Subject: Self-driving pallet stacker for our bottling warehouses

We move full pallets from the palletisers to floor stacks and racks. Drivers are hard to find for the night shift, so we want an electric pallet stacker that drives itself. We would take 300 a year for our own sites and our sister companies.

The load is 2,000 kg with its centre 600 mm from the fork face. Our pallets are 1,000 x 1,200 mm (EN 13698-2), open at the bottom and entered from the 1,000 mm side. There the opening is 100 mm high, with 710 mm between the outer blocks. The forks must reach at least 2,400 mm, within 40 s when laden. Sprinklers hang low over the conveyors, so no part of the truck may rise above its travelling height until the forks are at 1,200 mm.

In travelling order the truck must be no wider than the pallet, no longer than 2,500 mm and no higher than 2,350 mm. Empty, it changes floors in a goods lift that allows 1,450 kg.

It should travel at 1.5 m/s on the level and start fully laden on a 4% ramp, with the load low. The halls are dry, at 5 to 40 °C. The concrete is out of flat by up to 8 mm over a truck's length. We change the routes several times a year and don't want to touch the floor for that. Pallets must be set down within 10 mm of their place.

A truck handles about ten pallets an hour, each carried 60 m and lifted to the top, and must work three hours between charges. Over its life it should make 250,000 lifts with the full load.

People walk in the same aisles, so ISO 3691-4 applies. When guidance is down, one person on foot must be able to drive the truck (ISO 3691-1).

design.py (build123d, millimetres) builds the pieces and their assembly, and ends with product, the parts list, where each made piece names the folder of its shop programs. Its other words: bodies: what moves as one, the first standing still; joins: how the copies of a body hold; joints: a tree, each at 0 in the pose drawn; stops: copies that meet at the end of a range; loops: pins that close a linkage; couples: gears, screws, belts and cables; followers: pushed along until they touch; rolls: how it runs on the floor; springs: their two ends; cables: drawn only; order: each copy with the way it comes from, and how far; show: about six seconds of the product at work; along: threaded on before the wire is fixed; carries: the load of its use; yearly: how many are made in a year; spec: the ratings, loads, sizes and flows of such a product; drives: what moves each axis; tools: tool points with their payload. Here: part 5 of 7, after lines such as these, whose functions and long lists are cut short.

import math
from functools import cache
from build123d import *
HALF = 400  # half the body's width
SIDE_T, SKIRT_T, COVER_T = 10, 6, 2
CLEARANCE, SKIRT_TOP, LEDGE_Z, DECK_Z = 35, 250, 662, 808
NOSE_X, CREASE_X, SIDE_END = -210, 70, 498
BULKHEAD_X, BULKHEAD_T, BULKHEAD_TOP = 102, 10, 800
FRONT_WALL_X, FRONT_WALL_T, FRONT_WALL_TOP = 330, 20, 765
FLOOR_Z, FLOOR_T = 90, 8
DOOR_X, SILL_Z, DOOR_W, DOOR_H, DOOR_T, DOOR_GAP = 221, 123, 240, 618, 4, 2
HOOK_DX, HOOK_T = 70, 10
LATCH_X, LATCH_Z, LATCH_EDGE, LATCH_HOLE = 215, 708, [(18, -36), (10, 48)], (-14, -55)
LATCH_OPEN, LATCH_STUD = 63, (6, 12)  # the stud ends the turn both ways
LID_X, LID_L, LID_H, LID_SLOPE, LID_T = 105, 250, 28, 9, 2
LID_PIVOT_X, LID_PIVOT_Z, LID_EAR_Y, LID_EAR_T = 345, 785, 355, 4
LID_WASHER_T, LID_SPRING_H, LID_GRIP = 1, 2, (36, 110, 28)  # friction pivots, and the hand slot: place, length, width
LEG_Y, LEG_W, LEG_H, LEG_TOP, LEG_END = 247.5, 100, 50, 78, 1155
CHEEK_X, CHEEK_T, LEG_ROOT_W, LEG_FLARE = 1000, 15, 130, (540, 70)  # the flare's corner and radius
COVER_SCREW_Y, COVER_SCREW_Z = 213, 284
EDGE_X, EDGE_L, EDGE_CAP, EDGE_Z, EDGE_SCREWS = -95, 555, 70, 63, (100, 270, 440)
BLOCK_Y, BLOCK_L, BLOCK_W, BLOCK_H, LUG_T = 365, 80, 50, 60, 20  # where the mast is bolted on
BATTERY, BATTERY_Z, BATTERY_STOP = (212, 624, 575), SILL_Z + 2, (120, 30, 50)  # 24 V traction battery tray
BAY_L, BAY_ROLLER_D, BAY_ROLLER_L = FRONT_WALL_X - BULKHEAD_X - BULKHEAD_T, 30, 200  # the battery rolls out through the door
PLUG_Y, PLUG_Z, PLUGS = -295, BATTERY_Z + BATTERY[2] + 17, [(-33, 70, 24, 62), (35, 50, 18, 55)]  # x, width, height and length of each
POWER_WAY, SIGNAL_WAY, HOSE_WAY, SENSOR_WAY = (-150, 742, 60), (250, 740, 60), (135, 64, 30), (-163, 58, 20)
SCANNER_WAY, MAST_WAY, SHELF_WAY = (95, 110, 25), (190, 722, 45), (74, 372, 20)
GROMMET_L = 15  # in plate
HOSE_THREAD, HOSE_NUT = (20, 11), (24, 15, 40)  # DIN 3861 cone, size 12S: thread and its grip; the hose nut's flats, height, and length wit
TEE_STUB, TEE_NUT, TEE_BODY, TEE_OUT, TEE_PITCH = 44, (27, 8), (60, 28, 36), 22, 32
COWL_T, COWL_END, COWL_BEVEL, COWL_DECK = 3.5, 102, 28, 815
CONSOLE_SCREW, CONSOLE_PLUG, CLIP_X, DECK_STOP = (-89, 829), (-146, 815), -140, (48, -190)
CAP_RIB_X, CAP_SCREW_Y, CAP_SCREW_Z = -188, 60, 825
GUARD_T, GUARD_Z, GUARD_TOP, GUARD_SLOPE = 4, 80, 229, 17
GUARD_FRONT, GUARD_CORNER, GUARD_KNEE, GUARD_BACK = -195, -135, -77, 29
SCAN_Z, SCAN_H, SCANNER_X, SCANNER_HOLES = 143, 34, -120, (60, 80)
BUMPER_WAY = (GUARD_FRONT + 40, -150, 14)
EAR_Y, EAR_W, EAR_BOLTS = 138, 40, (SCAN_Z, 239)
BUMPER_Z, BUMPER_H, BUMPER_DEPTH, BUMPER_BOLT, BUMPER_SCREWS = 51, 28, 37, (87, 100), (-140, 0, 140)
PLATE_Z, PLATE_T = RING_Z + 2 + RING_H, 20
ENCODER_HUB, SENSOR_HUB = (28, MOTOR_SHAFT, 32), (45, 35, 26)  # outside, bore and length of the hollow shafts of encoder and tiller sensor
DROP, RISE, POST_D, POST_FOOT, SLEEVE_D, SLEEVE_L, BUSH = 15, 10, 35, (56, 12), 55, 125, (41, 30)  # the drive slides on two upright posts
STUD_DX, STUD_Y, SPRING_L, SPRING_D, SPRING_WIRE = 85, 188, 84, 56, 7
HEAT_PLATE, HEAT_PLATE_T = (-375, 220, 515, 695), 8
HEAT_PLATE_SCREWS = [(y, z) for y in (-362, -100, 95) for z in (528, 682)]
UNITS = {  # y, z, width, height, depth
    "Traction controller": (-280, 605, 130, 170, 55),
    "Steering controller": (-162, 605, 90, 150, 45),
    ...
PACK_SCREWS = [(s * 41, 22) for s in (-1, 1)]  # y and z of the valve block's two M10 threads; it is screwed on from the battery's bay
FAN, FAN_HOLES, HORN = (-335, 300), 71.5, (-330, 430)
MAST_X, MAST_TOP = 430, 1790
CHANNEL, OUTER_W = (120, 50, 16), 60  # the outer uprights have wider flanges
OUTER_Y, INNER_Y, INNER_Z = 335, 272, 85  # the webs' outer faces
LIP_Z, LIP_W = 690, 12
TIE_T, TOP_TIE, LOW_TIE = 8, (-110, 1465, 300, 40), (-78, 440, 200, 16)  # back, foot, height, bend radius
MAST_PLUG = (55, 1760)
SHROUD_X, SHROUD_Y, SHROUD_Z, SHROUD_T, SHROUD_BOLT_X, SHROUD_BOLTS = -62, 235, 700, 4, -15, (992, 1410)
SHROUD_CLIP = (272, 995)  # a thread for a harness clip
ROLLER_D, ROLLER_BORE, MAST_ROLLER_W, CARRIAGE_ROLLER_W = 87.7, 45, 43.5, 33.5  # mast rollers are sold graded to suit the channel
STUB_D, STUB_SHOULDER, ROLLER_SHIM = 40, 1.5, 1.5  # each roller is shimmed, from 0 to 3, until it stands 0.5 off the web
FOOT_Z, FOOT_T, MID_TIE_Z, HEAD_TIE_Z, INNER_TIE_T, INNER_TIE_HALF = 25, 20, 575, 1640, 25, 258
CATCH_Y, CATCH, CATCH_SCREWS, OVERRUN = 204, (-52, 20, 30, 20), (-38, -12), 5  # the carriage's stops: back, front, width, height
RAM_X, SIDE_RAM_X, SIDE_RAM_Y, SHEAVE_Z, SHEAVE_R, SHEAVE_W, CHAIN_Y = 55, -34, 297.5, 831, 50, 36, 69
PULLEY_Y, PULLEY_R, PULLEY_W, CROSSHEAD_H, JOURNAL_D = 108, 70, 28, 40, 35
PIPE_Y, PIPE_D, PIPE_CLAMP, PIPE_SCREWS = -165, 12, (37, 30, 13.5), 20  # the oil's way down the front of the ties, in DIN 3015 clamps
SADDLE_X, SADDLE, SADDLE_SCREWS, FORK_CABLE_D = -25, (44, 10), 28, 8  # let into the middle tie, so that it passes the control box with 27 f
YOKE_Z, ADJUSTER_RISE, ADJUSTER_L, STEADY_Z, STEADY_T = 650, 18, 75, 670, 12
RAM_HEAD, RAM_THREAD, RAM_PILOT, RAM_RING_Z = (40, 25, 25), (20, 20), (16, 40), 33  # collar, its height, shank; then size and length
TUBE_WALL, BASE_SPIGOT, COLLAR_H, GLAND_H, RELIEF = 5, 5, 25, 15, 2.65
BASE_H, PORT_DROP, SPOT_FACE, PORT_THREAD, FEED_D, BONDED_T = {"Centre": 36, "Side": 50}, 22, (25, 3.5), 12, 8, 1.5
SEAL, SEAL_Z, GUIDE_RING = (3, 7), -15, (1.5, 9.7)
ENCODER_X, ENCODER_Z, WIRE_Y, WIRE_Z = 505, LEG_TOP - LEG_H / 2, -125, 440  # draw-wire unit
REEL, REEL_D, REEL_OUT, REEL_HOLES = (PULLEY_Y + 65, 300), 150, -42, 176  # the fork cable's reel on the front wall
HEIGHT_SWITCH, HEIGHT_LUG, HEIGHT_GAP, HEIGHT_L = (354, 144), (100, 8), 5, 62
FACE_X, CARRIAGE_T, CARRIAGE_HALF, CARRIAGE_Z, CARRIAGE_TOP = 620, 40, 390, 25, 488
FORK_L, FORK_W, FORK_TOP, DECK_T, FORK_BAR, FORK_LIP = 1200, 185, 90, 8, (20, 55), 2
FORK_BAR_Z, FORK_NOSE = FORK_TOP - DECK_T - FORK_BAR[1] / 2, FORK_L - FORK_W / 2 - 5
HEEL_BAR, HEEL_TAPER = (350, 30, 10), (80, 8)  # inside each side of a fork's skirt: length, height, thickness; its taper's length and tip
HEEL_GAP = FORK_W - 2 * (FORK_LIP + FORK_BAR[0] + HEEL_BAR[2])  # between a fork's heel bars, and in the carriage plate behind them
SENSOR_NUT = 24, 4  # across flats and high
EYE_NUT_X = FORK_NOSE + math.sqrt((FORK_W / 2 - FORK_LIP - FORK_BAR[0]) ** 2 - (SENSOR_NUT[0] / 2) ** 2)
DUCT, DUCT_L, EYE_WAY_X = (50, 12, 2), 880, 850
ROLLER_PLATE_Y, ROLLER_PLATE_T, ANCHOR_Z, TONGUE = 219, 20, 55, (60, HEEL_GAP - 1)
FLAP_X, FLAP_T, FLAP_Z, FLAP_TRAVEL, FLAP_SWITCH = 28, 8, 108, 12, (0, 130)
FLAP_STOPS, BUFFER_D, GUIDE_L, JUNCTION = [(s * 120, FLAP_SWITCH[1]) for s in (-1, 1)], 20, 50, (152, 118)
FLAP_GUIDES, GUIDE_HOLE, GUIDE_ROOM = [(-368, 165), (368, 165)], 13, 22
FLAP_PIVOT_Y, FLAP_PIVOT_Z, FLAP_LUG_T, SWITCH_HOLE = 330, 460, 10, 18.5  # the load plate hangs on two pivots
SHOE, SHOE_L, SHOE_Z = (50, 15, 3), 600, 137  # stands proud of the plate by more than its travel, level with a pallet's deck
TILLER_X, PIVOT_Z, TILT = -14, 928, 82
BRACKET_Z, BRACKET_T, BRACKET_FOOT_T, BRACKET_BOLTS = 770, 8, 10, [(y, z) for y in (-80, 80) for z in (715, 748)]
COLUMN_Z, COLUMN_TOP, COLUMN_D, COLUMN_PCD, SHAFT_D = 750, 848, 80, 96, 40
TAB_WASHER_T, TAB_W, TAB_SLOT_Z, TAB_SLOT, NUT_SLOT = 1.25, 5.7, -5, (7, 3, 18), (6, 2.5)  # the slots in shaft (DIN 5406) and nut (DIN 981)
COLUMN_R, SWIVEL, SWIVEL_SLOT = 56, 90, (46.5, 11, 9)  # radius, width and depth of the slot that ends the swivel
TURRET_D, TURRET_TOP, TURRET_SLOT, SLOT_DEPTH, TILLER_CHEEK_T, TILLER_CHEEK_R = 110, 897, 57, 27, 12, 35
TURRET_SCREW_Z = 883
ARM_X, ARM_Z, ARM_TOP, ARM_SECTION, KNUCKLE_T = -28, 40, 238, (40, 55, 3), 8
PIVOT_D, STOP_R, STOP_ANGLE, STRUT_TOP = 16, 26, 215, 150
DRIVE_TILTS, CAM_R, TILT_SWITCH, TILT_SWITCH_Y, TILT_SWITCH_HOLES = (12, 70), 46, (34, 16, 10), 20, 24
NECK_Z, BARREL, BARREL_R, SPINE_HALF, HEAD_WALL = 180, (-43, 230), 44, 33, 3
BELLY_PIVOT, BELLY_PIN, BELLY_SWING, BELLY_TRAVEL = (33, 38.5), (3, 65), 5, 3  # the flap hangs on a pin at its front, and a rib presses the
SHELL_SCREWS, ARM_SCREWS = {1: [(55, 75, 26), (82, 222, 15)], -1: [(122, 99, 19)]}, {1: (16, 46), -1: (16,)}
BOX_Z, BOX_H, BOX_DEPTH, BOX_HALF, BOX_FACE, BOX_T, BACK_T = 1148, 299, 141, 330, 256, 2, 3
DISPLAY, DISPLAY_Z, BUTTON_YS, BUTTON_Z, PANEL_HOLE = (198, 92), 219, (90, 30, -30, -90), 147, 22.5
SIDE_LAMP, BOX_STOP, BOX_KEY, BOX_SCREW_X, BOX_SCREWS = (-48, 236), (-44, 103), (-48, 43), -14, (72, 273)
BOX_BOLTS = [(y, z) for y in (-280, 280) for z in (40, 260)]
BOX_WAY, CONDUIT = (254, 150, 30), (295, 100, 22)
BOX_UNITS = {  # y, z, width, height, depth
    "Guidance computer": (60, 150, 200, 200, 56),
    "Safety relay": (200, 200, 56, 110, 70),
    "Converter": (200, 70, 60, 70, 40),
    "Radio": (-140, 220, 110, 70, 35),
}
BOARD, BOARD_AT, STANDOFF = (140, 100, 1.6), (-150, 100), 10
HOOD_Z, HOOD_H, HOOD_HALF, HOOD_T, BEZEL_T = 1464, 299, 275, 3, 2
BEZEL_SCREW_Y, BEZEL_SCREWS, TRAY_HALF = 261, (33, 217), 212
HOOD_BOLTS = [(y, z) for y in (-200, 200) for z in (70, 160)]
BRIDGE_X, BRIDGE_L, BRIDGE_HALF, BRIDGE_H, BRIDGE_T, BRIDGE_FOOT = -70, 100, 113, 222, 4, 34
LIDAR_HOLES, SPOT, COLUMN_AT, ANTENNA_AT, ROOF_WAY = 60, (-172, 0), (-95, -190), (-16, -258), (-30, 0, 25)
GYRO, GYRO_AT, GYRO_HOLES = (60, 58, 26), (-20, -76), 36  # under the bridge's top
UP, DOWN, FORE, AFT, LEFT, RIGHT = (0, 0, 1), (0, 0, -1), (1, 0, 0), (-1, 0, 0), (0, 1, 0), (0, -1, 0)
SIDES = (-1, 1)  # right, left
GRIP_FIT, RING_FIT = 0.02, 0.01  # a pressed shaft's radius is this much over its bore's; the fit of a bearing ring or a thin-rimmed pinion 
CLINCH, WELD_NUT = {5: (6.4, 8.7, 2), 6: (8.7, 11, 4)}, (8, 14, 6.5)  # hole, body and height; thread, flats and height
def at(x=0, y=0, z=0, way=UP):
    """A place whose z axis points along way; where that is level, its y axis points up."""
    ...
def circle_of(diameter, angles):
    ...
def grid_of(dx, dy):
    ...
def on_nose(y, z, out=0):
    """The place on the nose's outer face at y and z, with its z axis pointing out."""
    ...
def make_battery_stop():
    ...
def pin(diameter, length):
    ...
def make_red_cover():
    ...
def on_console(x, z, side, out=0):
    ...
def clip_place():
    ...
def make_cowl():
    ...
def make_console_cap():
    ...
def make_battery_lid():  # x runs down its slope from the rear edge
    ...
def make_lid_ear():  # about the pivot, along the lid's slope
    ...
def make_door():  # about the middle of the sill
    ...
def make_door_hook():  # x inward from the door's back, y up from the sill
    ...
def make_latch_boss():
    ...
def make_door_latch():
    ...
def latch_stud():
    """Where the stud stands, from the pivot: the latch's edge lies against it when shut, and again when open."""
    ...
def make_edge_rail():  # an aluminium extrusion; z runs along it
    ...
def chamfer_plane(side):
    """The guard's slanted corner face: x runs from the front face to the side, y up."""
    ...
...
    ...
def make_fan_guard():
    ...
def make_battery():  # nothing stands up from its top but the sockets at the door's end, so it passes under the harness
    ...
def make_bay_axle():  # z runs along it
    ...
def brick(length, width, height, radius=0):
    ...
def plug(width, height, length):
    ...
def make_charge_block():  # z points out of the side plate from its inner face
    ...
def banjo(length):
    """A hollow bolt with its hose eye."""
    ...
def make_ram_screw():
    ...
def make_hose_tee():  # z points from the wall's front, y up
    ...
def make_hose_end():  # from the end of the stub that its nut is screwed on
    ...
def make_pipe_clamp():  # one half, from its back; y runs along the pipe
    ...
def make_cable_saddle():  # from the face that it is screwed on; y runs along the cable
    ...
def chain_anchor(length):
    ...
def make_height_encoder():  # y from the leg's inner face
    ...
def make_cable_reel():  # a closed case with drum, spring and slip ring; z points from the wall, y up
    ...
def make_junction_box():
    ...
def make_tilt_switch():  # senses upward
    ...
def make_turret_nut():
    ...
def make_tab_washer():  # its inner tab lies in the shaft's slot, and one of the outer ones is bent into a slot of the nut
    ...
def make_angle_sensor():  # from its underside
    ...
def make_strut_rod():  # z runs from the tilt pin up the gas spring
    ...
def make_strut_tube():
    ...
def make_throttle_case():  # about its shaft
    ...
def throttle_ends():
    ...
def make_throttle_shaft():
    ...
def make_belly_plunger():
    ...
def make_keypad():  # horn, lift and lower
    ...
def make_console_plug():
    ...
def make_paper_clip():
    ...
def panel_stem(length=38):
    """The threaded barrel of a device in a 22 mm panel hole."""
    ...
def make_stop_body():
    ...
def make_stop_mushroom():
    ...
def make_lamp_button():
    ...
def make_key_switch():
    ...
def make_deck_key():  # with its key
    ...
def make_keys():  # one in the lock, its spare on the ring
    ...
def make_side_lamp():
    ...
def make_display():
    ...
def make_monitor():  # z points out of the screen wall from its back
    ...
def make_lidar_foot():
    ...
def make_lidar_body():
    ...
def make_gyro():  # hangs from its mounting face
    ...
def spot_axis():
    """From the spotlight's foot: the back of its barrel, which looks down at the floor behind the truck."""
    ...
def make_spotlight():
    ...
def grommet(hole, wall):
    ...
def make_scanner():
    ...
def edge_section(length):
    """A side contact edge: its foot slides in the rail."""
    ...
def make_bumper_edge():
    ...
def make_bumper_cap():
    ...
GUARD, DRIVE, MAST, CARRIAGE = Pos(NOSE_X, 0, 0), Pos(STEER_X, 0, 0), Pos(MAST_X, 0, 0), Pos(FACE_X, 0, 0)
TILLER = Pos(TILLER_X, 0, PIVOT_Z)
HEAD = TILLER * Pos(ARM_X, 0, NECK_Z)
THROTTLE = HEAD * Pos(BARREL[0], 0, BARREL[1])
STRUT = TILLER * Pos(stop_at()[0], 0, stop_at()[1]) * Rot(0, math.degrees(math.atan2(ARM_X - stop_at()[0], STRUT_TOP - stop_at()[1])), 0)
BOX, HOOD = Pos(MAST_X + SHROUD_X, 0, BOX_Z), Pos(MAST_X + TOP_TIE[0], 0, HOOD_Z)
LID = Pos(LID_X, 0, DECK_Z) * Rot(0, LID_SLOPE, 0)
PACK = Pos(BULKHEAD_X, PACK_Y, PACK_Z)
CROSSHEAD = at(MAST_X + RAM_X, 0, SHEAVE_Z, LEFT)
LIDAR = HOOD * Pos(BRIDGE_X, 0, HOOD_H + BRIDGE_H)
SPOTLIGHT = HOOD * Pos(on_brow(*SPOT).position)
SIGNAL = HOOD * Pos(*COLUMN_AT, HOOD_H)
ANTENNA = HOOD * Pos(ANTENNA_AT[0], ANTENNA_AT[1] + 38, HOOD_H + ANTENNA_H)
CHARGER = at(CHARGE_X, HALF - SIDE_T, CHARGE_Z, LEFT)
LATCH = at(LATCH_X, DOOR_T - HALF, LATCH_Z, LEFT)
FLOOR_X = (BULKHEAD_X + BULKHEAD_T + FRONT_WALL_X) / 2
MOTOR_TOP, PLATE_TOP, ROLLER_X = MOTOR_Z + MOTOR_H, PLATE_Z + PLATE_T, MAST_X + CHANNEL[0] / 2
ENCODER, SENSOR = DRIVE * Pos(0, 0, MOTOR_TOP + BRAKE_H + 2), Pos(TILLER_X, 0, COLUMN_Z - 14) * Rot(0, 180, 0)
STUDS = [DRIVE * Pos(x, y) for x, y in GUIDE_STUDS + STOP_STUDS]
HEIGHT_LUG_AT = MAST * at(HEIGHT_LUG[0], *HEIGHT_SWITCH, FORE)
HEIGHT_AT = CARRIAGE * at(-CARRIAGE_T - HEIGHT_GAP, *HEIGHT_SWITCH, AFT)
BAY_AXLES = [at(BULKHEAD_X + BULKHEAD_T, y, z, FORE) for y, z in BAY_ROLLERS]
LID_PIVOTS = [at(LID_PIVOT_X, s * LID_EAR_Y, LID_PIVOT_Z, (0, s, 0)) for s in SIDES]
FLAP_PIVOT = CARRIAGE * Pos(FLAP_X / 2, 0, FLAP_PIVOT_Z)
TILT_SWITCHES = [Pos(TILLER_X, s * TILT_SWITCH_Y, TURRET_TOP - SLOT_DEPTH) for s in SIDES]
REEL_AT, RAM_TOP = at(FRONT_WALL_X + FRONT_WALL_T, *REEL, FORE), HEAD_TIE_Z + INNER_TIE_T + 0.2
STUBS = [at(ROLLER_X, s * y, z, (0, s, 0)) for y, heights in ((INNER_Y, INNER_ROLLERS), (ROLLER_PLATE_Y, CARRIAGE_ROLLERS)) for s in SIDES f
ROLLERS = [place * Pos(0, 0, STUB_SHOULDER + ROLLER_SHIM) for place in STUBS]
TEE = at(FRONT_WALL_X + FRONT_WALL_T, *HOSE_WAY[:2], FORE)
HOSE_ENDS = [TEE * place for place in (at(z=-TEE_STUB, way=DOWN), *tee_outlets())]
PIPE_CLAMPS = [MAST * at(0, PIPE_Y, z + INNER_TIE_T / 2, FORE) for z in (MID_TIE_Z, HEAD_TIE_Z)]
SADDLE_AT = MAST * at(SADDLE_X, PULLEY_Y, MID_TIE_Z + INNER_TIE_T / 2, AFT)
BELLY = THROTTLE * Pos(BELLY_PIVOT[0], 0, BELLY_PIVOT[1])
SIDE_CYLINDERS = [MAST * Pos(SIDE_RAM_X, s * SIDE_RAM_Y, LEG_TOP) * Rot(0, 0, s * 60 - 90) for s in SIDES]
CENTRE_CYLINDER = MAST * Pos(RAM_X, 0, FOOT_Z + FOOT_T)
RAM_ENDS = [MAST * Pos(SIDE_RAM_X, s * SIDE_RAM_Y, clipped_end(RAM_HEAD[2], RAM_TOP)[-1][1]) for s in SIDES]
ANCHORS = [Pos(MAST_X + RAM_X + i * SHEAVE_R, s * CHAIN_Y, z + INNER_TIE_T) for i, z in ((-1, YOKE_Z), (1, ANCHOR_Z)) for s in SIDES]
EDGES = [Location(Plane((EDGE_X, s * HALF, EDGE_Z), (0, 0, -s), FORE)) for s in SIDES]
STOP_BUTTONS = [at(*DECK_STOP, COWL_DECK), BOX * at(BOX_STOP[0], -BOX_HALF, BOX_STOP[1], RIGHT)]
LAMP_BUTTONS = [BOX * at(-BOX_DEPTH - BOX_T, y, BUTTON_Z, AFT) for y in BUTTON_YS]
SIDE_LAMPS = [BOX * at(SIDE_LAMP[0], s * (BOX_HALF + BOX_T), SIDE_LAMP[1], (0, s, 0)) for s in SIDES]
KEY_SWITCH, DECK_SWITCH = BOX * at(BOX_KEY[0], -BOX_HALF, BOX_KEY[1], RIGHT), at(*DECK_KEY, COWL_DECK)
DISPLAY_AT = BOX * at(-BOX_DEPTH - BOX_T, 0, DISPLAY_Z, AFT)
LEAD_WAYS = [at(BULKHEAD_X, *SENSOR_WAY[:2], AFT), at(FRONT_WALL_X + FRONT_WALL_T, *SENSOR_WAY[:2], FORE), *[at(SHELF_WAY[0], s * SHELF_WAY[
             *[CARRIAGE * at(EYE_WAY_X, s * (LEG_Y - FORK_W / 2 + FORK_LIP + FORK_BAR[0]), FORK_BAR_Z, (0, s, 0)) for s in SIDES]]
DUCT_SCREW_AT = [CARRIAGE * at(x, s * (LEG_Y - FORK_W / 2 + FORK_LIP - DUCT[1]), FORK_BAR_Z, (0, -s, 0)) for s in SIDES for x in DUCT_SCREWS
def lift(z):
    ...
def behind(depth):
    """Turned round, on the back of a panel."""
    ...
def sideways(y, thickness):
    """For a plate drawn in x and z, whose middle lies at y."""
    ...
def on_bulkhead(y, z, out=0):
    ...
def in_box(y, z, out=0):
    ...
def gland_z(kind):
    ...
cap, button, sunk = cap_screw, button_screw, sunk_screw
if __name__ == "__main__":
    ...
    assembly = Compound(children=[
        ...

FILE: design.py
        *[place * lift(PLATE_Z) * behind(DROP) * lock_nut() for place in STUDS[2:]],  # Stud nut
        *[place * lift(z) * lock_nut() for z in (PLATE_TOP + RISE, PLATE_TOP + SPRING_L + 6) for place in STUDS],  # Stud nut
        *[place * lift(PLATE_TOP) * make_drive_spring() for place in STUDS],  # Drive spring
        *[place * lift(PLATE_TOP + SPRING_L) * make_spring_seat() for place in STUDS],  # Spring seat
        # ---- motor bay and battery
        at(BULKHEAD_X - HEAT_PLATE_T, way=FORE) * make_heat_plate(),  # Heat plate-1
        *[on_bulkhead(y, z, HEAT_PLATE_T) * cap(8, 16) for y, z in HEAT_PLATE_SCREWS],  # Heat plate screw
        on_bulkhead(*UNITS["Traction controller"][:2], HEAT_PLATE_T) * module(*UNITS["Traction controller"][2:]),  # Traction controller-1
        on_bulkhead(*UNITS["Steering controller"][:2], HEAT_PLATE_T) * module(*UNITS["Steering controller"][2:]),  # Steering controller-1
        on_bulkhead(*UNITS["Pump controller"][:2], HEAT_PLATE_T) * module(*UNITS["Pump controller"][2:]),  # Pump controller-1
        on_bulkhead(*UNITS["Contactor"][:2], HEAT_PLATE_T) * module(*UNITS["Contactor"][2:]),  # Contactor-1
        on_bulkhead(*UNITS["Fuse"][:2], HEAT_PLATE_T) * module(*UNITS["Fuse"][2:]),  # Fuse-1
        *[on_bulkhead(y, z, HEAT_PLATE_T + 5) * cap(6, 12) for unit in UNITS.values() for y, z in unit_holes(*unit)],  # Controller screw
        PACK * make_power_pack(),  # Power pack-1
        *[PACK * at(BULKHEAD_T, y, z, FORE) * sunk(10, 25) for y, z in PACK_SCREWS],  # Pack screw
        on_bulkhead(*FAN) * make_fan(),  # Fan-1
        on_bulkhead(*FAN, 25) * make_fan_guard(),  # Fan guard-1
        *[on_bulkhead(FAN[0] + y, FAN[1] + z, 27) * cap(4, 35) for y, z in grid_of(FAN_HOLES, FAN_HOLES)],  # Fan screw
        on_bulkhead(*HORN) * revolved(*shank(8, 10), (15, 0), (15, 12), (35, 14), (35, 28, 4), (0, 32)),  # Horn-1
        *[place * make_bay_axle() for place in BAY_AXLES],  # Bay axle
        *[place * lift((BAY_L - BAY_ROLLER_L) / 2) * sleeve(BAY_ROLLER_D, 12.1, BAY_ROLLER_L) for place in BAY_AXLES],  # Bay roller
        *[place * end * sunk(6, 30) for end in (behind(BULKHEAD_T), lift(BAY_L + FRONT_WALL_T)) for place in BAY_AXLES],  # Bay screw
        Pos(FLOOR_X, 0, BATTERY_Z) * make_battery(),  # Battery-1
        at(FLOOR_X + PLUGS[0][0], PLUG_Y, PLUG_Z, LEFT) * plug(*PLUGS[0][1:]),  # Battery plug-1
        at(FLOOR_X + PLUGS[1][0], PLUG_Y, PLUG_Z, LEFT) * plug(*PLUGS[1][1:]),  # Charge plug-1
        *[Pos(FLOOR_X, s * (BATTERY[1] + BATTERY_STOP[1] + 1) / 2, FLOOR_Z) * make_battery_stop() for s in SIDES],  # Battery stop
        *[Pos(FLOOR_X + i * 40, s * (BATTERY[1] + BATTERY_STOP[1] + 1) / 2, FLOOR_Z + BATTERY_STOP[2]) * cap(8, 60) for s in SIDES for i in SIDES],  # Battery stop screw
        CHARGER * make_charge_block(),  # Charge block-1
        *[CHARGER * Pos(0, s * 19, SIDE_T - 2) * brick(100, 24, 4, 3) for s in SIDES],  # Charge contact
        *[CHARGER * Pos(x, y) * behind(20) * cap(6, 30) for x, y in grid_of(150, 60)],  # Charge screw
        TEE * make_hose_tee(),  # Hose tee-1
        TEE * behind(FRONT_WALL_T) * nut(HOSE_THREAD[0], *TEE_NUT),  # Tee nut-1
        *[place * make_hose_end() for place in HOSE_ENDS],  # Hose end
        REEL_AT * make_cable_reel(),  # Cable reel-1
        *[REEL_AT * Pos(0, s * REEL_HOLES / 2, 5) * cap(6, 16) for s in SIDES],  # Reel screw
        # ---- outer mast
        MAST * Pos(0, -OUTER_Y, LEG_TOP) * make_right_upright(),  # Right upright-1
        MAST * Pos(CHANNEL[0], OUTER_Y, LEG_TOP) * Rot(0, 0, 180) * make_left_upright(),  # Left upright-1
        *[MAST * Pos(CHANNEL[0] - CHANNEL[2] / 2, s * (OUTER_Y + LIP_W / 2), LIP_Z) * make_mast_lip() for s in SIDES],  # Mast lip
        MAST * lift(TOP_TIE[1]) * make_top_tie(),  # Top tie-1
        MAST * lift(LOW_TIE[1]) * make_low_tie(),  # Low tie-1
        *[MAST * at(SIDE_RAM_X, s * SIDE_RAM_Y, STEADY_Z, (0, 0, s)) * make_cylinder_steady() for s in SIDES],  # Cylinder steady
        *[at(MAST_X, s * BLOCK_Y, LEG_TOP + BLOCK_H / 2 + 0.5, FORE) * Rot(0, 0, -s * 90) * make_mast_lug() for s in SIDES],  # Mast lug
        *[Pos(SIDE_END - BLOCK_H / 2, s * BLOCK_Y, LEDGE_Z) * Rot(0, 0, 90 - s * 90) * make_mast_lug() for s in SIDES],  # Mast lug
        *[at(MAST_X + LUG_T, s * BLOCK_Y, LEG_TOP + BLOCK_H / 2, FORE) * cap(16, 45) for s in SIDES],  # Mast screw
        *[Pos(SIDE_END - BLOCK_H / 2, s * BLOCK_Y, LEDGE_Z + LUG_T) * cap(16, 45) for s in SIDES],  # Mast screw
        *[MAST * at(MAST_PLUG[0], s * OUTER_Y, MAST_PLUG[1], (0, s, 0)) * make_mast_plug() for s in SIDES],  # Mast plug
        *[MAST * Pos(SHROUD_BOLT_X, 0, z) * sideways(s * (OUTER_Y - SHROUD_T - 4), 8) * make_shroud_lug() for s in SIDES for z in SHROUD_BOLTS],  # Shroud lug
        MAST * make_right_shroud(),  # Right shroud-1
        MAST * make_left_shroud(),  # Left shroud-1
        *[MAST * at(SHROUD_BOLT_X, s * OUTER_Y, z, (0, s, 0)) * button(8, 12) for s in SIDES for z in SHROUD_BOLTS],  # Shroud screw
        MAST * at(SHROUD_X, *SHROUD_CLIP, AFT) * button(5, 8),  # Harness screw-1
        HEIGHT_LUG_AT * make_height_lug(),  # Height lug-1
        HEIGHT_AT * sleeve(18, 0, HEIGHT_L),  # Height switch-1
        *[HEIGHT_LUG_AT * lift(z) * nut(18, *SENSOR_NUT) for z in (HEIGHT_LUG[1], -SENSOR_NUT[1])],  # Height nut
        # ---- inner mast
        *[MAST * Pos(CHANNEL[0] / 2, s * INNER_Y, INNER_Z) * Rot(0, 0, 90 + s * 90) * Pos(-CHANNEL[0] / 2, 0, 0) * make_inner_upright() for s in SIDES],  # Inner upright
        at(MAST_X - INNER_TIE_T, way=FORE) * make_foot_tie(),  # Foot tie-1
        MAST * Pos(RAM_X, 0, FOOT_Z) * make_ram_foot(),  # Ram foot-1
        MAST * lift(MID_TIE_Z) * make_middle_tie(),  # Middle tie-1
        SADDLE_AT * make_cable_saddle(),  # Cable saddle-1
        *[SADDLE_AT * Pos(s * SADDLE_SCREWS / 2, 0, SADDLE[1]) * sunk(5, 20) for s in SIDES],  # Saddle screw
        *[place * turn * make_pipe_clamp() for turn in (Pos(), lift(2 * PIPE_CLAMP[2]) * behind(0)) for place in PIPE_CLAMPS],  # Pipe clamp
        *[place * Pos(s * PIPE_SCREWS / 2, 0, 2 * PIPE_CLAMP[2]) * cap(6, 40) for place in PIPE_CLAMPS for s in SIDES],  # Pipe clamp screw
        MAST * lift(HEAD_TIE_Z) * make_head_tie(),  # Head tie-1
        *[MAST * Pos(0, s * CATCH_Y, HEAD_TIE_Z + INNER_TIE_T) * make_carriage_stop() for s in SIDES],  # Carriage stop
        *[MAST * Pos(x, s * CATCH_Y, HEAD_TIE_Z + INNER_TIE_T + CATCH[3]) * cap(10, 40) for s in SIDES for x in CATCH_SCREWS],  # Carriage stop screw
        *[place * make_roller_stub() for place in STUBS[:4]],  # Roller stub
        *[place * make_carriage_stub() for place in STUBS[4:]],  # Carriage stub
        *[place * lift(STUB_SHOULDER) * sleeve(55, ROLLER_BORE + 0.1, ROLLER_SHIM) for place in STUBS],  # Roller shim
        *[place * inner_ring(ROLLER_BORE, ROLLER_D, MAST_ROLLER_W - 1) for place in ROLLERS[:4]],  # Roller inner
        *[place * lift(0.5) * outer_ring(ROLLER_BORE, ROLLER_D, MAST_ROLLER_W - 0.5) for place in ROLLERS[:4]],  # Roller
        *[place * inner_ring(ROLLER_BORE, ROLLER_D, CARRIAGE_ROLLER_W - 1) for place in ROLLERS[4:]],  # Carriage roller inner
        *[place * lift(0.5) * outer_ring(ROLLER_BORE, ROLLER_D, CARRIAGE_ROLLER_W - 0.5) for place in ROLLERS[4:]],  # Carriage roller
        # ---- cylinders and chains
        *[place * make_side_base() for place in SIDE_CYLINDERS],  # Side base
        *[place * lift(BASE_H["Side"]) * make_side_tube() for place in SIDE_CYLINDERS],  # Side tube
        *[place * lift(gland_z("Side") - COLLAR_H) * make_side_collar() for place in SIDE_CYLINDERS],  # Side collar
        *[place * lift(STEADY_Z + STEADY_T / 2 - LEG_TOP) * steady_ring("Side") for place in SIDE_CYLINDERS],  # Side steady ring
        *[place * lift(gland_z("Side")) * make_side_gland() for place in SIDE_CYLINDERS],  # Side gland
        *[place * lift(ram_start("Side") - LEG_TOP + SEAL_Z) * piston_seal("Side") for place in SIDE_CYLINDERS],  # Side seal
        *[place * lift(ram_start("Side") - LEG_TOP + guide_ring_z("Side")) * guide_ring("Side") for place in SIDE_CYLINDERS],  # Side guide ring
        *[place * lift(gland_z("Side") + GLAND_H - 5) * sleeve(38, 30, 5) for place in SIDE_CYLINDERS],  # Side wiper
        *[place * lift(ram_start("Side") - LEG_TOP) * make_side_piston() for place in SIDE_CYLINDERS],  # Side piston
        *[place * lift(ram_start("Side") - LEG_TOP) * make_side_ram() for place in SIDE_CYLINDERS],  # Side ram
        *[place * lift(HEAD_TIE_Z - RAM_HEAD[1] - LEG_TOP) * make_ram_head() for place in SIDE_CYLINDERS],  # Ram head
        *[place * lift(z + way * (RAM_RING_Z + RELIEF / 2) - LEG_TOP) * o_ring(12, 2) for z, way in ((ram_start("Side"), 1), (HEAD_TIE_Z - RAM_HEAD[1], -1)) for place in SIDE_CYLINDERS],  # Ram O-ring
        *[place * lift(RAM_TOP - LEG_TOP) * shaft_clip(RAM_HEAD[2]) for place in SIDE_CYLINDERS],  # Ram clip
        RAM_ENDS[1] * sleeve(24, 16.7, BONDED_T),  # Ram seal-1
        *[place * behind(LEG_H) * sunk(10, 50) for place in SIDE_CYLINDERS],  # Side base screw
        *[place * port("Side") * banjo(PORT_THREAD) for place in SIDE_CYLINDERS],  # Port banjo
        CENTRE_CYLINDER * port("Centre") * banjo(PORT_THREAD),  # Port banjo-3
        RAM_ENDS[0] * banjo(PORT_THREAD),  # Ram banjo-1
        RAM_ENDS[1] * lift(BONDED_T) * make_ram_screw(),  # Ram screw-1
        CENTRE_CYLINDER * make_centre_base(),  # Centre base-1
        CENTRE_CYLINDER * lift(BASE_H["Centre"]) * make_centre_tube(),  # Centre tube-1
        CENTRE_CYLINDER * lift(gland_z("Centre") - COLLAR_H) * make_centre_collar(),  # Centre collar-1
        MAST * Pos(RAM_X, 0, MID_TIE_Z + INNER_TIE_T) * steady_ring("Centre"),  # Centre steady ring-1
        CENTRE_CYLINDER * lift(gland_z("Centre")) * make_centre_gland(),  # Centre gland-1
        MAST * Pos(RAM_X, 0, ram_start("Centre") + SEAL_Z) * piston_seal("Centre"),  # Centre seal-1
        MAST * Pos(RAM_X, 0, ram_start("Centre") + guide_ring_z("Centre")) * guide_ring("Centre"),  # Centre guide ring-1
        CENTRE_CYLINDER * lift(gland_z("Centre") + GLAND_H - 5) * sleeve(68, 60, 5),  # Centre wiper-1
        MAST * Pos(RAM_X, 0, ram_start("Centre")) * make_centre_piston(),  # Centre piston-1
        MAST * Pos(RAM_X, 0, ram_start("Centre")) * make_centre_ram(),  # Centre ram-1
        CENTRE_CYLINDER * behind(FOOT_T) * sunk(10, 25),  # Centre base screw-1
        CROSSHEAD * make_crosshead(),  # Crosshead-1
        MAST * Pos(RAM_X, 0, SHEAVE_Z + CROSSHEAD_H / 2) * cap(16, 65),  # Crosshead screw-1
        *[CROSSHEAD * lift(s * CHAIN_Y - SHEAVE_W / 2) * make_chain_sheave() for s in SIDES],  # Chain sheave
        *[CROSSHEAD * lift(s * CHAIN_Y - SHEAVE_W / 2) * inner_ring(JOURNAL_D, 62, SHEAVE_W) for s in SIDES],  # Sheave bearing inner
        *[CROSSHEAD * lift(s * CHAIN_Y - SHEAVE_W / 2 + 0.5) * outer_ring(JOURNAL_D, 62, SHEAVE_W - 1) for s in SIDES],  # Sheave bearing outer
        CROSSHEAD * lift(CHAIN_Y + SHEAVE_W / 2) * make_pulley_spacer(),  # Pulley spacer-1
        CROSSHEAD * lift(PULLEY_Y - PULLEY_W / 2) * make_cable_pulley(),  # Cable pulley-1
        *[CROSSHEAD * end * make_end_washer() for end in (behind(CHAIN_Y + SHEAVE_W / 2), lift(PULLEY_Y + PULLEY_W / 2 + 0.5))],  # End washer
        *[CROSSHEAD * end * lift(4) * cap(8, 16) for end in (behind(CHAIN_Y + SHEAVE_W / 2), lift(PULLEY_Y + PULLEY_W / 2 + 0.5))],  # End screw
        MAST * Pos(RAM_X, 0, YOKE_Z) * make_anchor_yoke(),  # Anchor yoke-1
        *[place * lift(ADJUSTER_RISE) * chain_anchor(ADJUSTER_L) for place in ANCHORS[:2]],  # Chain adjuster
        *[place * nut(16, 24, 8) for place in ANCHORS[:2]],  # Adjuster nut
        *[place * chain_anchor(48) for place in ANCHORS[2:]],  # Chain anchor
        *[place * behind(INNER_TIE_T) * lock_nut() for place in ANCHORS],  # Anchor nut
        Pos(ENCODER_X, LEG_ROOT_W / 2 - LEG_Y, ENCODER_Z) * make_height_encoder(),  # Height encoder-1
        *[at(ENCODER_X + s * 38, LEG_ROOT_W / 2 - LEG_Y + 5, ENCODER_Z, LEFT) * cap(6, 16) for s in SIDES],  # Height encoder screw
        # ---- carriage
        CARRIAGE * at(-CARRIAGE_T, way=FORE) * make_carriage_plate(),  # Carriage plate-1
        *[CARRIAGE * sideways(s * (ROLLER_PLATE_Y - ROLLER_PLATE_T / 2), ROLLER_PLATE_T) * make_roller_plate() for s in SIDES],  # Roller plate
        *[place * make_anchor_lug() for place in (ANCHORS[2] * Rot(180, 0, 0), ANCHORS[3] * lift(-INNER_TIE_T))],  # Anchor lug
        *[CARRIAGE * Pos(0, s * LEG_Y, FORK_TOP - DECK_T) * make_fork_deck() for s in SIDES],  # Fork deck
        *[CARRIAGE * at(0, s * LEG_Y, FORK_BAR_Z, (0, 0, -s)) * make_fork_skirt() for s in SIDES],  # Fork skirt
        *[CARRIAGE * lift(FORK_BAR_Z - FORK_BAR[1] / 2) * sideways(s * LEG_Y + i * (HEEL_GAP + HEEL_BAR[2]) / 2, HEEL_BAR[2]) * make_heel_bar() for s in SIDES for i in SIDES],  # Heel bar
        *[CARRIAGE * Location(Plane((0, s * (LEG_Y - FORK_W / 2 + FORK_LIP - DUCT[1]), FORK_BAR_Z), (0, 0, -s), FORE)) * make_fork_duct() for s in SIDES],  # Fork duct
        *[place * button(5, 20) for place in DUCT_SCREW_AT],  # Duct screw
        *[place * behind(DUCT[2]) * sleeve(10, 5.3, DUCT[1] - DUCT[2]) for place in DUCT_SCREW_AT],  # Duct spacer
        *[CARRIAGE * at(FORK_L - FORK_LIP - 6, s * LEG_Y, FORK_BAR_Z, AFT) * sleeve(18, 0, 45) for s in SIDES],  # Photo-eye
        *[CARRIAGE * at(EYE_NUT_X, s * LEG_Y, FORK_BAR_Z, AFT) * Rot(0, 0, 90) * nut(18, *SENSOR_NUT) for s in SIDES],  # Sensor nut
        CARRIAGE * at(FLAP_X, way=FORE) * make_load_plate(),  # Load plate-1
        CARRIAGE * Location(Plane((FLAP_X + FLAP_T + SHOE[1], -SHOE_L / 2, SHOE_Z), DOWN, LEFT)) * make_plate_shoe(),  # Plate shoe-1
        *[FLAP_PIVOT * sideways(s * (FLAP_PIVOT_Y - FLAP_LUG_T / 2), FLAP_LUG_T) * make_plate_lug() for s in SIDES],  # Plate lug
        *[FLAP_PIVOT * sideways(s * (FLAP_PIVOT_Y + 5), FLAP_T) * make_plate_ear() for s in SIDES],  # Plate ear
        *[FLAP_PIVOT * at(0, s * (FLAP_PIVOT_Y + 10), 0, (0, s, 0)) * shoulder_screw(10, 10, 8, FLAP_LUG_T) for s in SIDES],  # Plate pivot
        *[CARRIAGE * at(FLAP_X - GUIDE_L, y, z, AFT) * shoulder_screw(10, GUIDE_L, 8, FLAP_T) for y, z in FLAP_GUIDES],  # Plate guide
        *[CARRIAGE * at(0, y, z, FORE) * make_plate_spring() for y, z in FLAP_GUIDES],  # Plate spring
        *[CARRIAGE * at(0, y, z, FORE) * revolved(*shank(6, 10), (BUFFER_D / 2, 0), (BUFFER_D / 2, FLAP_X - FLAP_TRAVEL), (0, FLAP_X - FLAP_TRAVEL)) for y, z in FLAP_STOPS],  # Plate stop
        CARRIAGE * at(FLAP_X - FLAP_TRAVEL - 2, *FLAP_SWITCH, AFT) * sleeve(18, 0, 62),  # Load switch-1
        *[CARRIAGE * at(x, *FLAP_SWITCH, FORE) * nut(18, *SENSOR_NUT) for x in (0, -CARRIAGE_T - SENSOR_NUT[1])],  # Sensor nut
        CARRIAGE * at(-CARRIAGE_T, *JUNCTION, AFT) * make_junction_box(),  # Junction box-1

        *[CARRIAGE * at(-CARRIAGE_T - 5, JUNCTION[0] + s * 32, JUNCTION[1], AFT) * cap(5, 12) for s in SIDES],  # Junction screw
        CARRIAGE * at(-CARRIAGE_T, WIRE_Y, WIRE_Z, AFT) * revolved(*shank(6, 10), (5, 0), (5, 46), (0, 46)),  # Wire post-1
        # ---- tiller
        Pos() * make_tiller_bracket(),  # Tiller bracket-1
        at(BULKHEAD_X - BRACKET_FOOT_T, way=FORE) * make_bracket_foot(),  # Bracket foot-1
        *[on_bulkhead(y, z, BRACKET_FOOT_T) * cap(10, 20) for y, z in BRACKET_BOLTS],  # Bracket screw
        Pos(TILLER_X, 0, COLUMN_Z) * make_tiller_column(),  # Tiller column-1
        *[at(TILLER_X + x, y, BRACKET_Z, DOWN) * cap(8, 20) for x, y in circle_of(COLUMN_PCD, (45, 135, 225, 315))],  # Column screw
        *[Pos(TILLER_X, 0, z) * inner_ring(SHAFT_D, 68, 15) for z in (COLUMN_Z, COLUMN_TOP - 15)],  # Column bearing inner
        *[Pos(TILLER_X, 0, z) * outer_ring(SHAFT_D, 68, 15) for z in (COLUMN_Z, COLUMN_TOP - 15)],  # Column bearing outer
        Pos(TILLER_X, 0, COLUMN_TOP + 2) * make_turret(),  # Turret-1
        *[at(TILLER_X, s * TURRET_D / 2, TURRET_SCREW_Z, (0, s, 0)) * button(5, 8) for s in SIDES],  # Turret screw
        *[place * make_tilt_switch() for place in TILT_SWITCHES],  # Tilt switch
        *[place * Pos(s * TILT_SWITCH_HOLES / 2, 0, TILT_SWITCH[2]) * sunk(3, 16) for place in TILT_SWITCHES for s in SIDES],  # Tilt switch screw
        Pos(TILLER_X + SWIVEL_SLOT[0], 0, COLUMN_TOP - 8) * sleeve(10 + 2 * GRIP_FIT, 6, 24),  # Swivel pin-1
        Pos(TILLER_X, 0, COLUMN_Z) * behind(0) * make_tab_washer(),  # Tab washer-1
        Pos(TILLER_X, 0, COLUMN_Z) * behind(TAB_WASHER_T) * make_turret_nut(),  # Turret nut-1
        Pos(TILLER_X, 0, COLUMN_Z - 30) * make_angle_sensor(),  # Angle sensor-1
        SENSOR * hollow_shaft(*SENSOR_HUB),  # Angle sensor hub-1
        Pos(TILLER_X - 66, 0, BRACKET_Z + BRACKET_T) * cap(5, 16),  # Angle sensor screw-1
        *[TILLER * sideways(s * (TURRET_SLOT + TILLER_CHEEK_T) / 2, TILLER_CHEEK_T) * make_tiller_cheek() for s in SIDES],  # Tiller cheek
        *[TILLER * at(0, s * (TURRET_SLOT / 2 + TILLER_CHEEK_T), 0, (0, s, 0)) * make_pivot_cap() for s in SIDES],  # Pivot cap
        *[TILLER * at(0, s * (TURRET_SLOT / 2 + TILLER_CHEEK_T + 6), 0, (0, s, 0)) * sunk(6, 16) for s in SIDES],  # Pivot cap screw
        TILLER * at(0, -TURRET_SLOT / 2 - TILLER_CHEEK_T, 0, LEFT) * make_pivot_pin(),  # Pivot pin-1
        STRUT * at(0, -TURRET_SLOT / 2 - TILLER_CHEEK_T, 0, LEFT) * make_tilt_pin(),  # Tilt pin-1
        *[TILLER * sideways(s * (ARM_SECTION[1] - KNUCKLE_T) / 2, KNUCKLE_T) * make_knuckle() for s in SIDES],  # Knuckle
        *[TILLER * sideways(s * (ARM_SECTION[1] - KNUCKLE_T) / 2, KNUCKLE_T) * sleeve(PIVOT_D + 4 + 2 * GRIP_FIT, PIVOT_D, KNUCKLE_T) for s in SIDES],  # Knuckle bush
        TILLER * Pos(ARM_X, 0, ARM_Z) * make_tiller_arm(),  # Tiller arm-1
        *[HEAD * at(way * (ARM_SECTION[0] / 2 - ARM_SECTION[2]), way=(way, 0, 0)) * make_nut_plate() for way in ARM_SCREWS],  # Nut plate
        STRUT * make_strut_rod(),  # Gas spring rod-1
        STRUT * make_strut_tube(),  # Gas spring tube-1
        TILLER * at(ARM_X, -ARM_SECTION[1] / 2, STRUT_TOP, LEFT) * sleeve(8 + 2 * GRIP_FIT, 5, ARM_SECTION[1]),  # Strut pin-1
        HEAD * make_front_shell(),  # Front shell-1
        HEAD * make_rear_shell(),  # Rear shell-1
        *[HEAD * place * button(5, 12) for way in ARM_SCREWS for place in arm_screws(way)],  # Head screw
        *[HEAD * place * tapping_screw(4.2, 13) for way in SHELL_SCREWS for place in shell_screws(way)],  # Shell screw
        THROTTLE * make_throttle_case(),  # Throttle case-1
        THROTTLE * make_throttle_shaft(),  # Throttle shaft-1
        *[HEAD * place * tapping_screw(4.2, 16) for place in throttle_screws()],  # Throttle screw
        *[THROTTLE * at(0, s * (SPINE_HALF + 1), 0, (0, s, 0)) * make_butterfly() for s in SIDES],  # Butterfly
        *[THROTTLE * place * lift(HEAD_WALL) * button(4, 12) for place in throttle_ends()],  # Butterfly screw
        THROTTLE * make_belly_plunger(),  # Belly plunger-1
        THROTTLE * make_belly_button(),  # Belly button-1
        BELLY * at(y=-BELLY_PIN[1] / 2, way=LEFT) * pin(BELLY_PIN[0] + 2 * GRIP_FIT, BELLY_PIN[1]),  # Belly pin-1
        HEAD * keypad_place() * make_keypad(),  # Keypad-1
        # ---- covers
        Pos() * make_red_cover(),  # Red cover-1
        *[on_nose(s * COVER_SCREW_Y, COVER_SCREW_Z) * button(6, 12) for s in SIDES],  # Red cover screw
        Pos() * make_cowl(),  # Cowl-1
        Pos() * make_console_cap(),  # Console cap-1
        *[at(CAP_RIB_X + 2.4, s * CAP_SCREW_Y, CAP_SCREW_Z, FORE) * tapping_screw(4.2, 16) for s in SIDES],  # Cap screw
        *[on_console(*CONSOLE_SCREW, s) * sleeve(24, 8.4, 2) for s in SIDES],  # Cowl washer
        *[on_console(*CONSOLE_SCREW, s, 2) * button(8, 16) for s in SIDES],  # Cowl screw
        *[on_console(*CONSOLE_PLUG, s) * make_console_plug() for s in SIDES],  # Console plug
        clip_place() * make_paper_clip(),  # Paper clip-1
        LID * make_battery_lid(),  # Battery lid-1
        *[Pos(LID_PIVOT_X, 0, LID_PIVOT_Z) * Rot(0, LID_SLOPE, 0) * sideways(s * (LID_EAR_Y + LID_EAR_T / 2), LID_EAR_T) * make_lid_ear() for s in SIDES],  # Lid ear
        *[place * lift(z) * sleeve(16, 8.2, LID_WASHER_T) for z in (-LID_WASHER_T, LID_EAR_T) for place in LID_PIVOTS],  # Lid washer
        *[place * lift(LID_EAR_T + LID_WASHER_T) * sleeve(16, 8.2, LID_SPRING_H) for place in LID_PIVOTS],  # Lid spring
        *[place * lift(LID_EAR_T + LID_WASHER_T + LID_SPRING_H) * shoulder_screw(8, 8, 6, 9) for place in LID_PIVOTS],  # Lid pivot
        at(DOOR_X, DOOR_T - HALF, SILL_Z, RIGHT) * make_door(),  # Door-1
        *[at(DOOR_X + s * HOOK_DX - HOOK_T / 2, DOOR_T - HALF, SILL_Z, FORE) * make_door_hook() for s in SIDES],  # Door hook
        LATCH * make_latch_boss(),  # Latch boss-1
        LATCH * Pos(-latch_stud()[0], latch_stud()[1]) * sleeve(LATCH_STUD[0], 0, LATCH_STUD[1]),  # Latch stud-1
        at(LATCH_X, SIDE_T + 5.5 - HALF, LATCH_Z, RIGHT) * make_door_latch(),  # Door latch-1
        *[LATCH * lift(SIDE_T - DOOR_T + z) * sleeve(16, 8.4, 0.5) for z in (5.5, 6)],  # Latch washer
        LATCH * lift(SIDE_T - DOOR_T + 6.5) * shoulder_screw(8, 6, 6, 6),  # Latch pivot-1
        *[place * make_edge_rail() for place in EDGES],  # Edge rail
        *[at(x, s * (HALF + 2), EDGE_Z, (0, s, 0)) * button(5, 10) for s in SIDES for x in EDGE_SCREWS],  # Rail screw
        *[place * edge_section(EDGE_L) for place in EDGES],  # Side edge
        *[place * lift(EDGE_L) * edge_section(EDGE_CAP) for place in EDGES],  # Side edge cap
        # ---- scanner guard
        GUARD * make_guard_sill(),  # Guard sill-1
        GUARD * make_guard_wall(),  # Guard wall-1
        GUARD * make_guard_top(),  # Guard top-1
        GUARD * lift(GUARD_Z) * make_guard_floor(),  # Guard floor-1
        *[on_nose(s * EAR_Y, 0) * make_guard_ear() for s in SIDES],  # Guard ear
        *[on_nose(s * EAR_Y, z, GUARD_T) * button(8, 16) for s in SIDES for z in EAR_BOLTS],  # Guard screw
        *[on_nose(s * EAR_Y, z) * behind(SKIRT_T) * nut(*WELD_NUT) for s in SIDES for z in EAR_BOLTS],  # Guard nut
        GUARD * make_bumper_carrier(),  # Bumper carrier-1
        *[GUARD * at(GUARD_FRONT, s * BUMPER_BOLT[0], BUMPER_BOLT[1], AFT) * button(8, 16) for s in SIDES],  # Carrier screw
        *[GUARD * at(GUARD_FRONT + 2 * GUARD_T, s * BUMPER_BOLT[0], BUMPER_BOLT[1], FORE) * nut(*WELD_NUT) for s in SIDES],  # Carrier nut
        GUARD * make_bumper_edge(),  # Bumper edge-1
        GUARD * at(*bumper_line(0, 0, -55)[-1], BUMPER_Z, chamfer_plane(-1).x_dir) * Rot(0, 180, 0) * lift(-75) * make_bumper_cap(),  # Bumper cap-1
        *[GUARD * at(GUARD_FRONT + 2 * GUARD_T, y, BUMPER_Z + BUMPER_H / 2, FORE) * button(5, 12) for y in BUMPER_SCREWS],  # Bumper screw
        GUARD * Pos(SCANNER_X, 0, GUARD_Z + GUARD_T) * make_scanner(),  # Scanner-1
        GUARD * Pos(SCANNER_X, 0, GUARD_Z + GUARD_T + 46) * revolved((0, 0), (34, 0), (42, 28), (44, 28), (44, 38, 3), (0, 38)),  # Scanner window-1
        *[GUARD * at(SCANNER_X + x, y, GUARD_Z, DOWN) * button(5, 12) for x, y in grid_of(*SCANNER_HOLES)],  # Scanner screw
        on_nose(*SCANNER_WAY[:2]) * grommet(SCANNER_WAY[2], SKIRT_T + 1),  # Skirt grommet-1
        GUARD * Pos(*BUMPER_WAY[:2], GUARD_Z + GUARD_T) * grommet(BUMPER_WAY[2], GUARD_T),  # Guard grommet-1
        # ---- grommets in the cables' other ways
        *[on_bulkhead(y, z) * grommet(d, GROMMET_L) for y, z, d in (POWER_WAY, SIGNAL_WAY)],  # Power grommet
        at(FRONT_WALL_X + FRONT_WALL_T, *MAST_WAY[:2], FORE) * grommet(MAST_WAY[2], GROMMET_L),  # Mast grommet-1
        *[place * grommet(HOSE_WAY[2], GROMMET_L) for place in (on_bulkhead(*HOSE_WAY[:2]), in_box(*BOX_WAY[:2]))],  # Hose grommet
        *[place * grommet(SENSOR_WAY[2], GROMMET_L) for place in LEAD_WAYS],  # Lead grommet
        *[place * grommet(CONDUIT[2], HOOD_T + 1) for place in (at(*CONDUIT[:2], BOX_Z + BOX_H), at(*CONDUIT[:2], HOOD_Z + HOOD_T))],  # Conduit grommet
        HOOD * Pos(*ROOF_WAY[:2], HOOD_H) * grommet(ROOF_WAY[2], SKIRT_T + 1),  # Roof grommet-1
        # ---- control box
        BOX * make_box_back(),  # Box back-1
        *[in_box(y, z) * button(6, 12) for y, z in BOX_BOLTS],  # Box bolt
        *[in_box(y, z) * behind(BACK_T + SHROUD_T) * clinch_nut(6) for y, z in BOX_BOLTS],  # Shroud nut
        in_box(*BOX_UNITS["Guidance computer"][:2]) * module(*BOX_UNITS["Guidance computer"][2:]),  # Guidance computer-1
        in_box(*BOX_UNITS["Safety relay"][:2]) * module(*BOX_UNITS["Safety relay"][2:]),  # Safety relay-1
        in_box(*BOX_UNITS["Converter"][:2]) * module(*BOX_UNITS["Converter"][2:]),  # Converter-1
        in_box(*BOX_UNITS["Radio"][:2]) * module(*BOX_UNITS["Radio"][2:]),  # Radio-1
        *[in_box(y, z, 5) * button(5, 12) for unit in BOX_UNITS.values() for y, z in unit_holes(*unit)],  # Module screw
        *[in_box(y, z) * behind(BACK_T) * clinch_nut(5) for unit in BOX_UNITS.values() for y, z in unit_holes(*unit)],  # Module nut
        *[BOX * at(BOX_SCREW_X, s * (BOX_HALF - BOX_T - BACK_T), z, (0, -s, 0)) * clinch_nut(5) for s in SIDES for z in BOX_SCREWS],  # Box nut
        in_box(*BOARD_AT, STANDOFF) * make_io_board(),  # IO board-1
        *[in_box(y, z) * revolved(*shank(3, 4), (2.9, 0), (2.9, STANDOFF), (1.5, STANDOFF), (1.5, 3), (0, 3)) for y, z in board_holes()],  # Board spacer
        *[in_box(y, z, STANDOFF + BOARD[2]) * cap(3, 6) for y, z in board_holes()],  # Board screw
        BOX * make_box_shell(),  # Box shell-1
        BOX * make_box_floor(),  # Box floor-1
        BOX * lift(BOX_H - BOX_T) * make_box_roof(),  # Box roof-1
        BOX * make_fascia(),  # Fascia-1
        *[BOX * at(BOX_SCREW_X, s * (BOX_HALF + out), z, (0, s, 0)) * button(5, 10) for s in SIDES for z, out in zip(BOX_SCREWS, (0, BOX_T))],  # Box screw
        DISPLAY_AT * make_display(),  # Display-1
        DISPLAY_AT * Pos(0, 0.5, 9) * brick(124, 47, 1),  # Display glass-1
        *[DISPLAY_AT * Pos(s * (DISPLAY[0] / 2 - 7), 0) * behind(2 * BOX_T) * nut(4, 7, 3.2) for s in SIDES],  # Display nut
        LAMP_BUTTONS[0] * make_lamp_button(),  # Amber button-1
        LAMP_BUTTONS[1] * make_lamp_button(),  # Red button-1
        LAMP_BUTTONS[2] * make_lamp_button(),  # White button-1
        LAMP_BUTTONS[3] * make_lamp_button(),  # Green button-1
        *[place * make_side_lamp() for place in SIDE_LAMPS],  # Side lamp
        *[place * make_stop_body() for place in STOP_BUTTONS],  # Stop body
        *[place * make_stop_mushroom() for place in STOP_BUTTONS],  # Stop mushroom
        KEY_SWITCH * make_key_switch(),  # Key switch-1
        DECK_SWITCH * make_deck_key(),  # Deck key switch-1
        KEY_SWITCH * make_keys(),  # Keys-1
        *[place * behind(2 * BOX_T) * nut(22, 27, 6) for place in LAMP_BUTTONS + SIDE_LAMPS],  # Panel nut
        *[place * behind(wall) * nut(22, 27, 6) for place, wall in zip([*STOP_BUTTONS, KEY_SWITCH, SIGNAL, DECK_SWITCH], (COWL_T, BOX_T, BOX_T, HOOD_T, COWL_T))],  # Panel nut
        # ---- hood and lidar bridge
        HOOD * make_hood_roof(),  # Hood roof-1
        HOOD * make_hood_back(),  # Hood back-1
        *[HOOD * sideways(s * (HOOD_HALF - HOOD_T / 2), HOOD_T) * make_hood_side() for s in SIDES],  # Hood side
        *[HOOD * on_face(0, s * BEZEL_SCREW_Y, -BEZEL_T - 6) * make_bezel_rail() for s in SIDES],  # Bezel rail
        *[HOOD * at(-HOOD_T, y, z, AFT) * cap(8, 12) for y, z in HOOD_BOLTS],  # Hood screw
        HOOD * on_face(0) * make_bezel(),  # Bezel-1
        HOOD * make_screen_tray(),  # Screen tray-1
        *[HOOD * sideways(s * (TRAY_HALF + BEZEL_T / 2), BEZEL_T) * make_tray_cheek() for s in SIDES],  # Tray cheek
        *[HOOD * on_face(along, s * BEZEL_SCREW_Y) * button(6, 10) for s in SIDES for along in BEZEL_SCREWS],  # Bezel screw
        HOOD * on_screen(0, -BEZEL_T) * make_monitor(),  # Monitor-1
        HOOD * on_screen(0, -BEZEL_T) * brick(338, 64, 1.5),  # Monitor glass-1
        *[HOOD * on_screen(s * 182) * button(4, 10) for s in SIDES],  # Monitor screw
        HOOD * Pos(BRIDGE_X, 0, HOOD_H) * make_lidar_bridge(),  # Lidar bridge-1
        *[HOOD * Pos(x, y, HOOD_H + BRIDGE_T) * button(6, 12) for x, y in bridge_bolts()],  # Bridge screw
        *[HOOD * Pos(x, y, HOOD_H) * behind(HOOD_T) * clinch_nut(6) for x, y in bridge_bolts()],  # Bridge nut
        HOOD * Pos(*ANTENNA_AT, HOOD_H) * behind(HOOD_T) * clinch_nut(5),  # Roof nut-1
        LIDAR * make_lidar_foot(),  # Lidar foot-1
        LIDAR * lift(22) * make_lidar_body(),  # Lidar body-1
        LIDAR * lift(56) * revolved((0, 0), (30, 0), (26, 48), (0, 48)),  # Lidar window-1
        LIDAR * lift(104) * revolved((0, 0), (38, 0), (38, 3), (26, 7), (0, 7)),  # Lidar cap-1
        *[LIDAR * Pos(x, y) * behind(BRIDGE_T) * cap(5, 12) for x, y in grid_of(LIDAR_HOLES, LIDAR_HOLES)],  # Lidar screw
        LIDAR * Pos(*GYRO_AT, -BRIDGE_T) * make_gyro(),  # Gyro-1
        *[LIDAR * Pos(GYRO_AT[0] + s * GYRO_HOLES / 2, GYRO_AT[1]) * button(5, 12) for s in SIDES],  # Gyro screw
        SPOTLIGHT * make_spotlight(),  # Spotlight-1
        SPOTLIGHT * spot_axis() * lift(70) * revolved((0, 0), (33, 0), (33, 4), (20, 8, 30), (0, 8)),  # Spotlight lens-1
        HOOD * on_brow(*SPOT) * behind(HOOD_T) * cap(6, 12),  # Spotlight screw-1
        SIGNAL * revolved(*panel_stem(16), (22, 0), (22, 28), (0, 28)),  # Signal foot-1
        SIGNAL * lift(28) * sleeve(42, 0, 78),  # Signal lens-1
        SIGNAL * lift(106) * revolved((0, 0), (22, 0), (22, 12, 2), (0, 12)),  # Signal cap-1
        HOOD * Pos(*ANTENNA_AT, HOOD_H) * make_antenna_bracket(),  # Antenna bracket-1
        HOOD * Pos(*ANTENNA_AT, HOOD_H + 2) * button(5, 8),  # Antenna screw-1
        ANTENNA * revolved(*shank(12, 12), (15, 0), (15, 3), (6, 22), (4.5, 22), (4.5, 34, 2), (0, 34)),  # Antenna-1
        ANTENNA * behind(2) * nut(12, 16, 4),  # Antenna nut-1
    ])


# ================================================================ the product
YEARLY, PAYLOAD = 300, 2000
GREY, BLACK, RED, YELLOW = "#48494b paint", "black paint", "#c8181e paint", "#e8b80e paint"
DARK, PALE, AMBER, ZINC, STEEL = "#26272a plastic", "#a9abae plastic", "#c8823c plastic", "zinc steel", "steel"
S235, S355, DC01, C45, CASE_STEEL = "mild steel S235", "structural steel S355", "steel DC01", "steel C45", "case-hardening steel 16MnCr5"
GLAND_PITCH, PANEL_PITCH = 1.5, 1
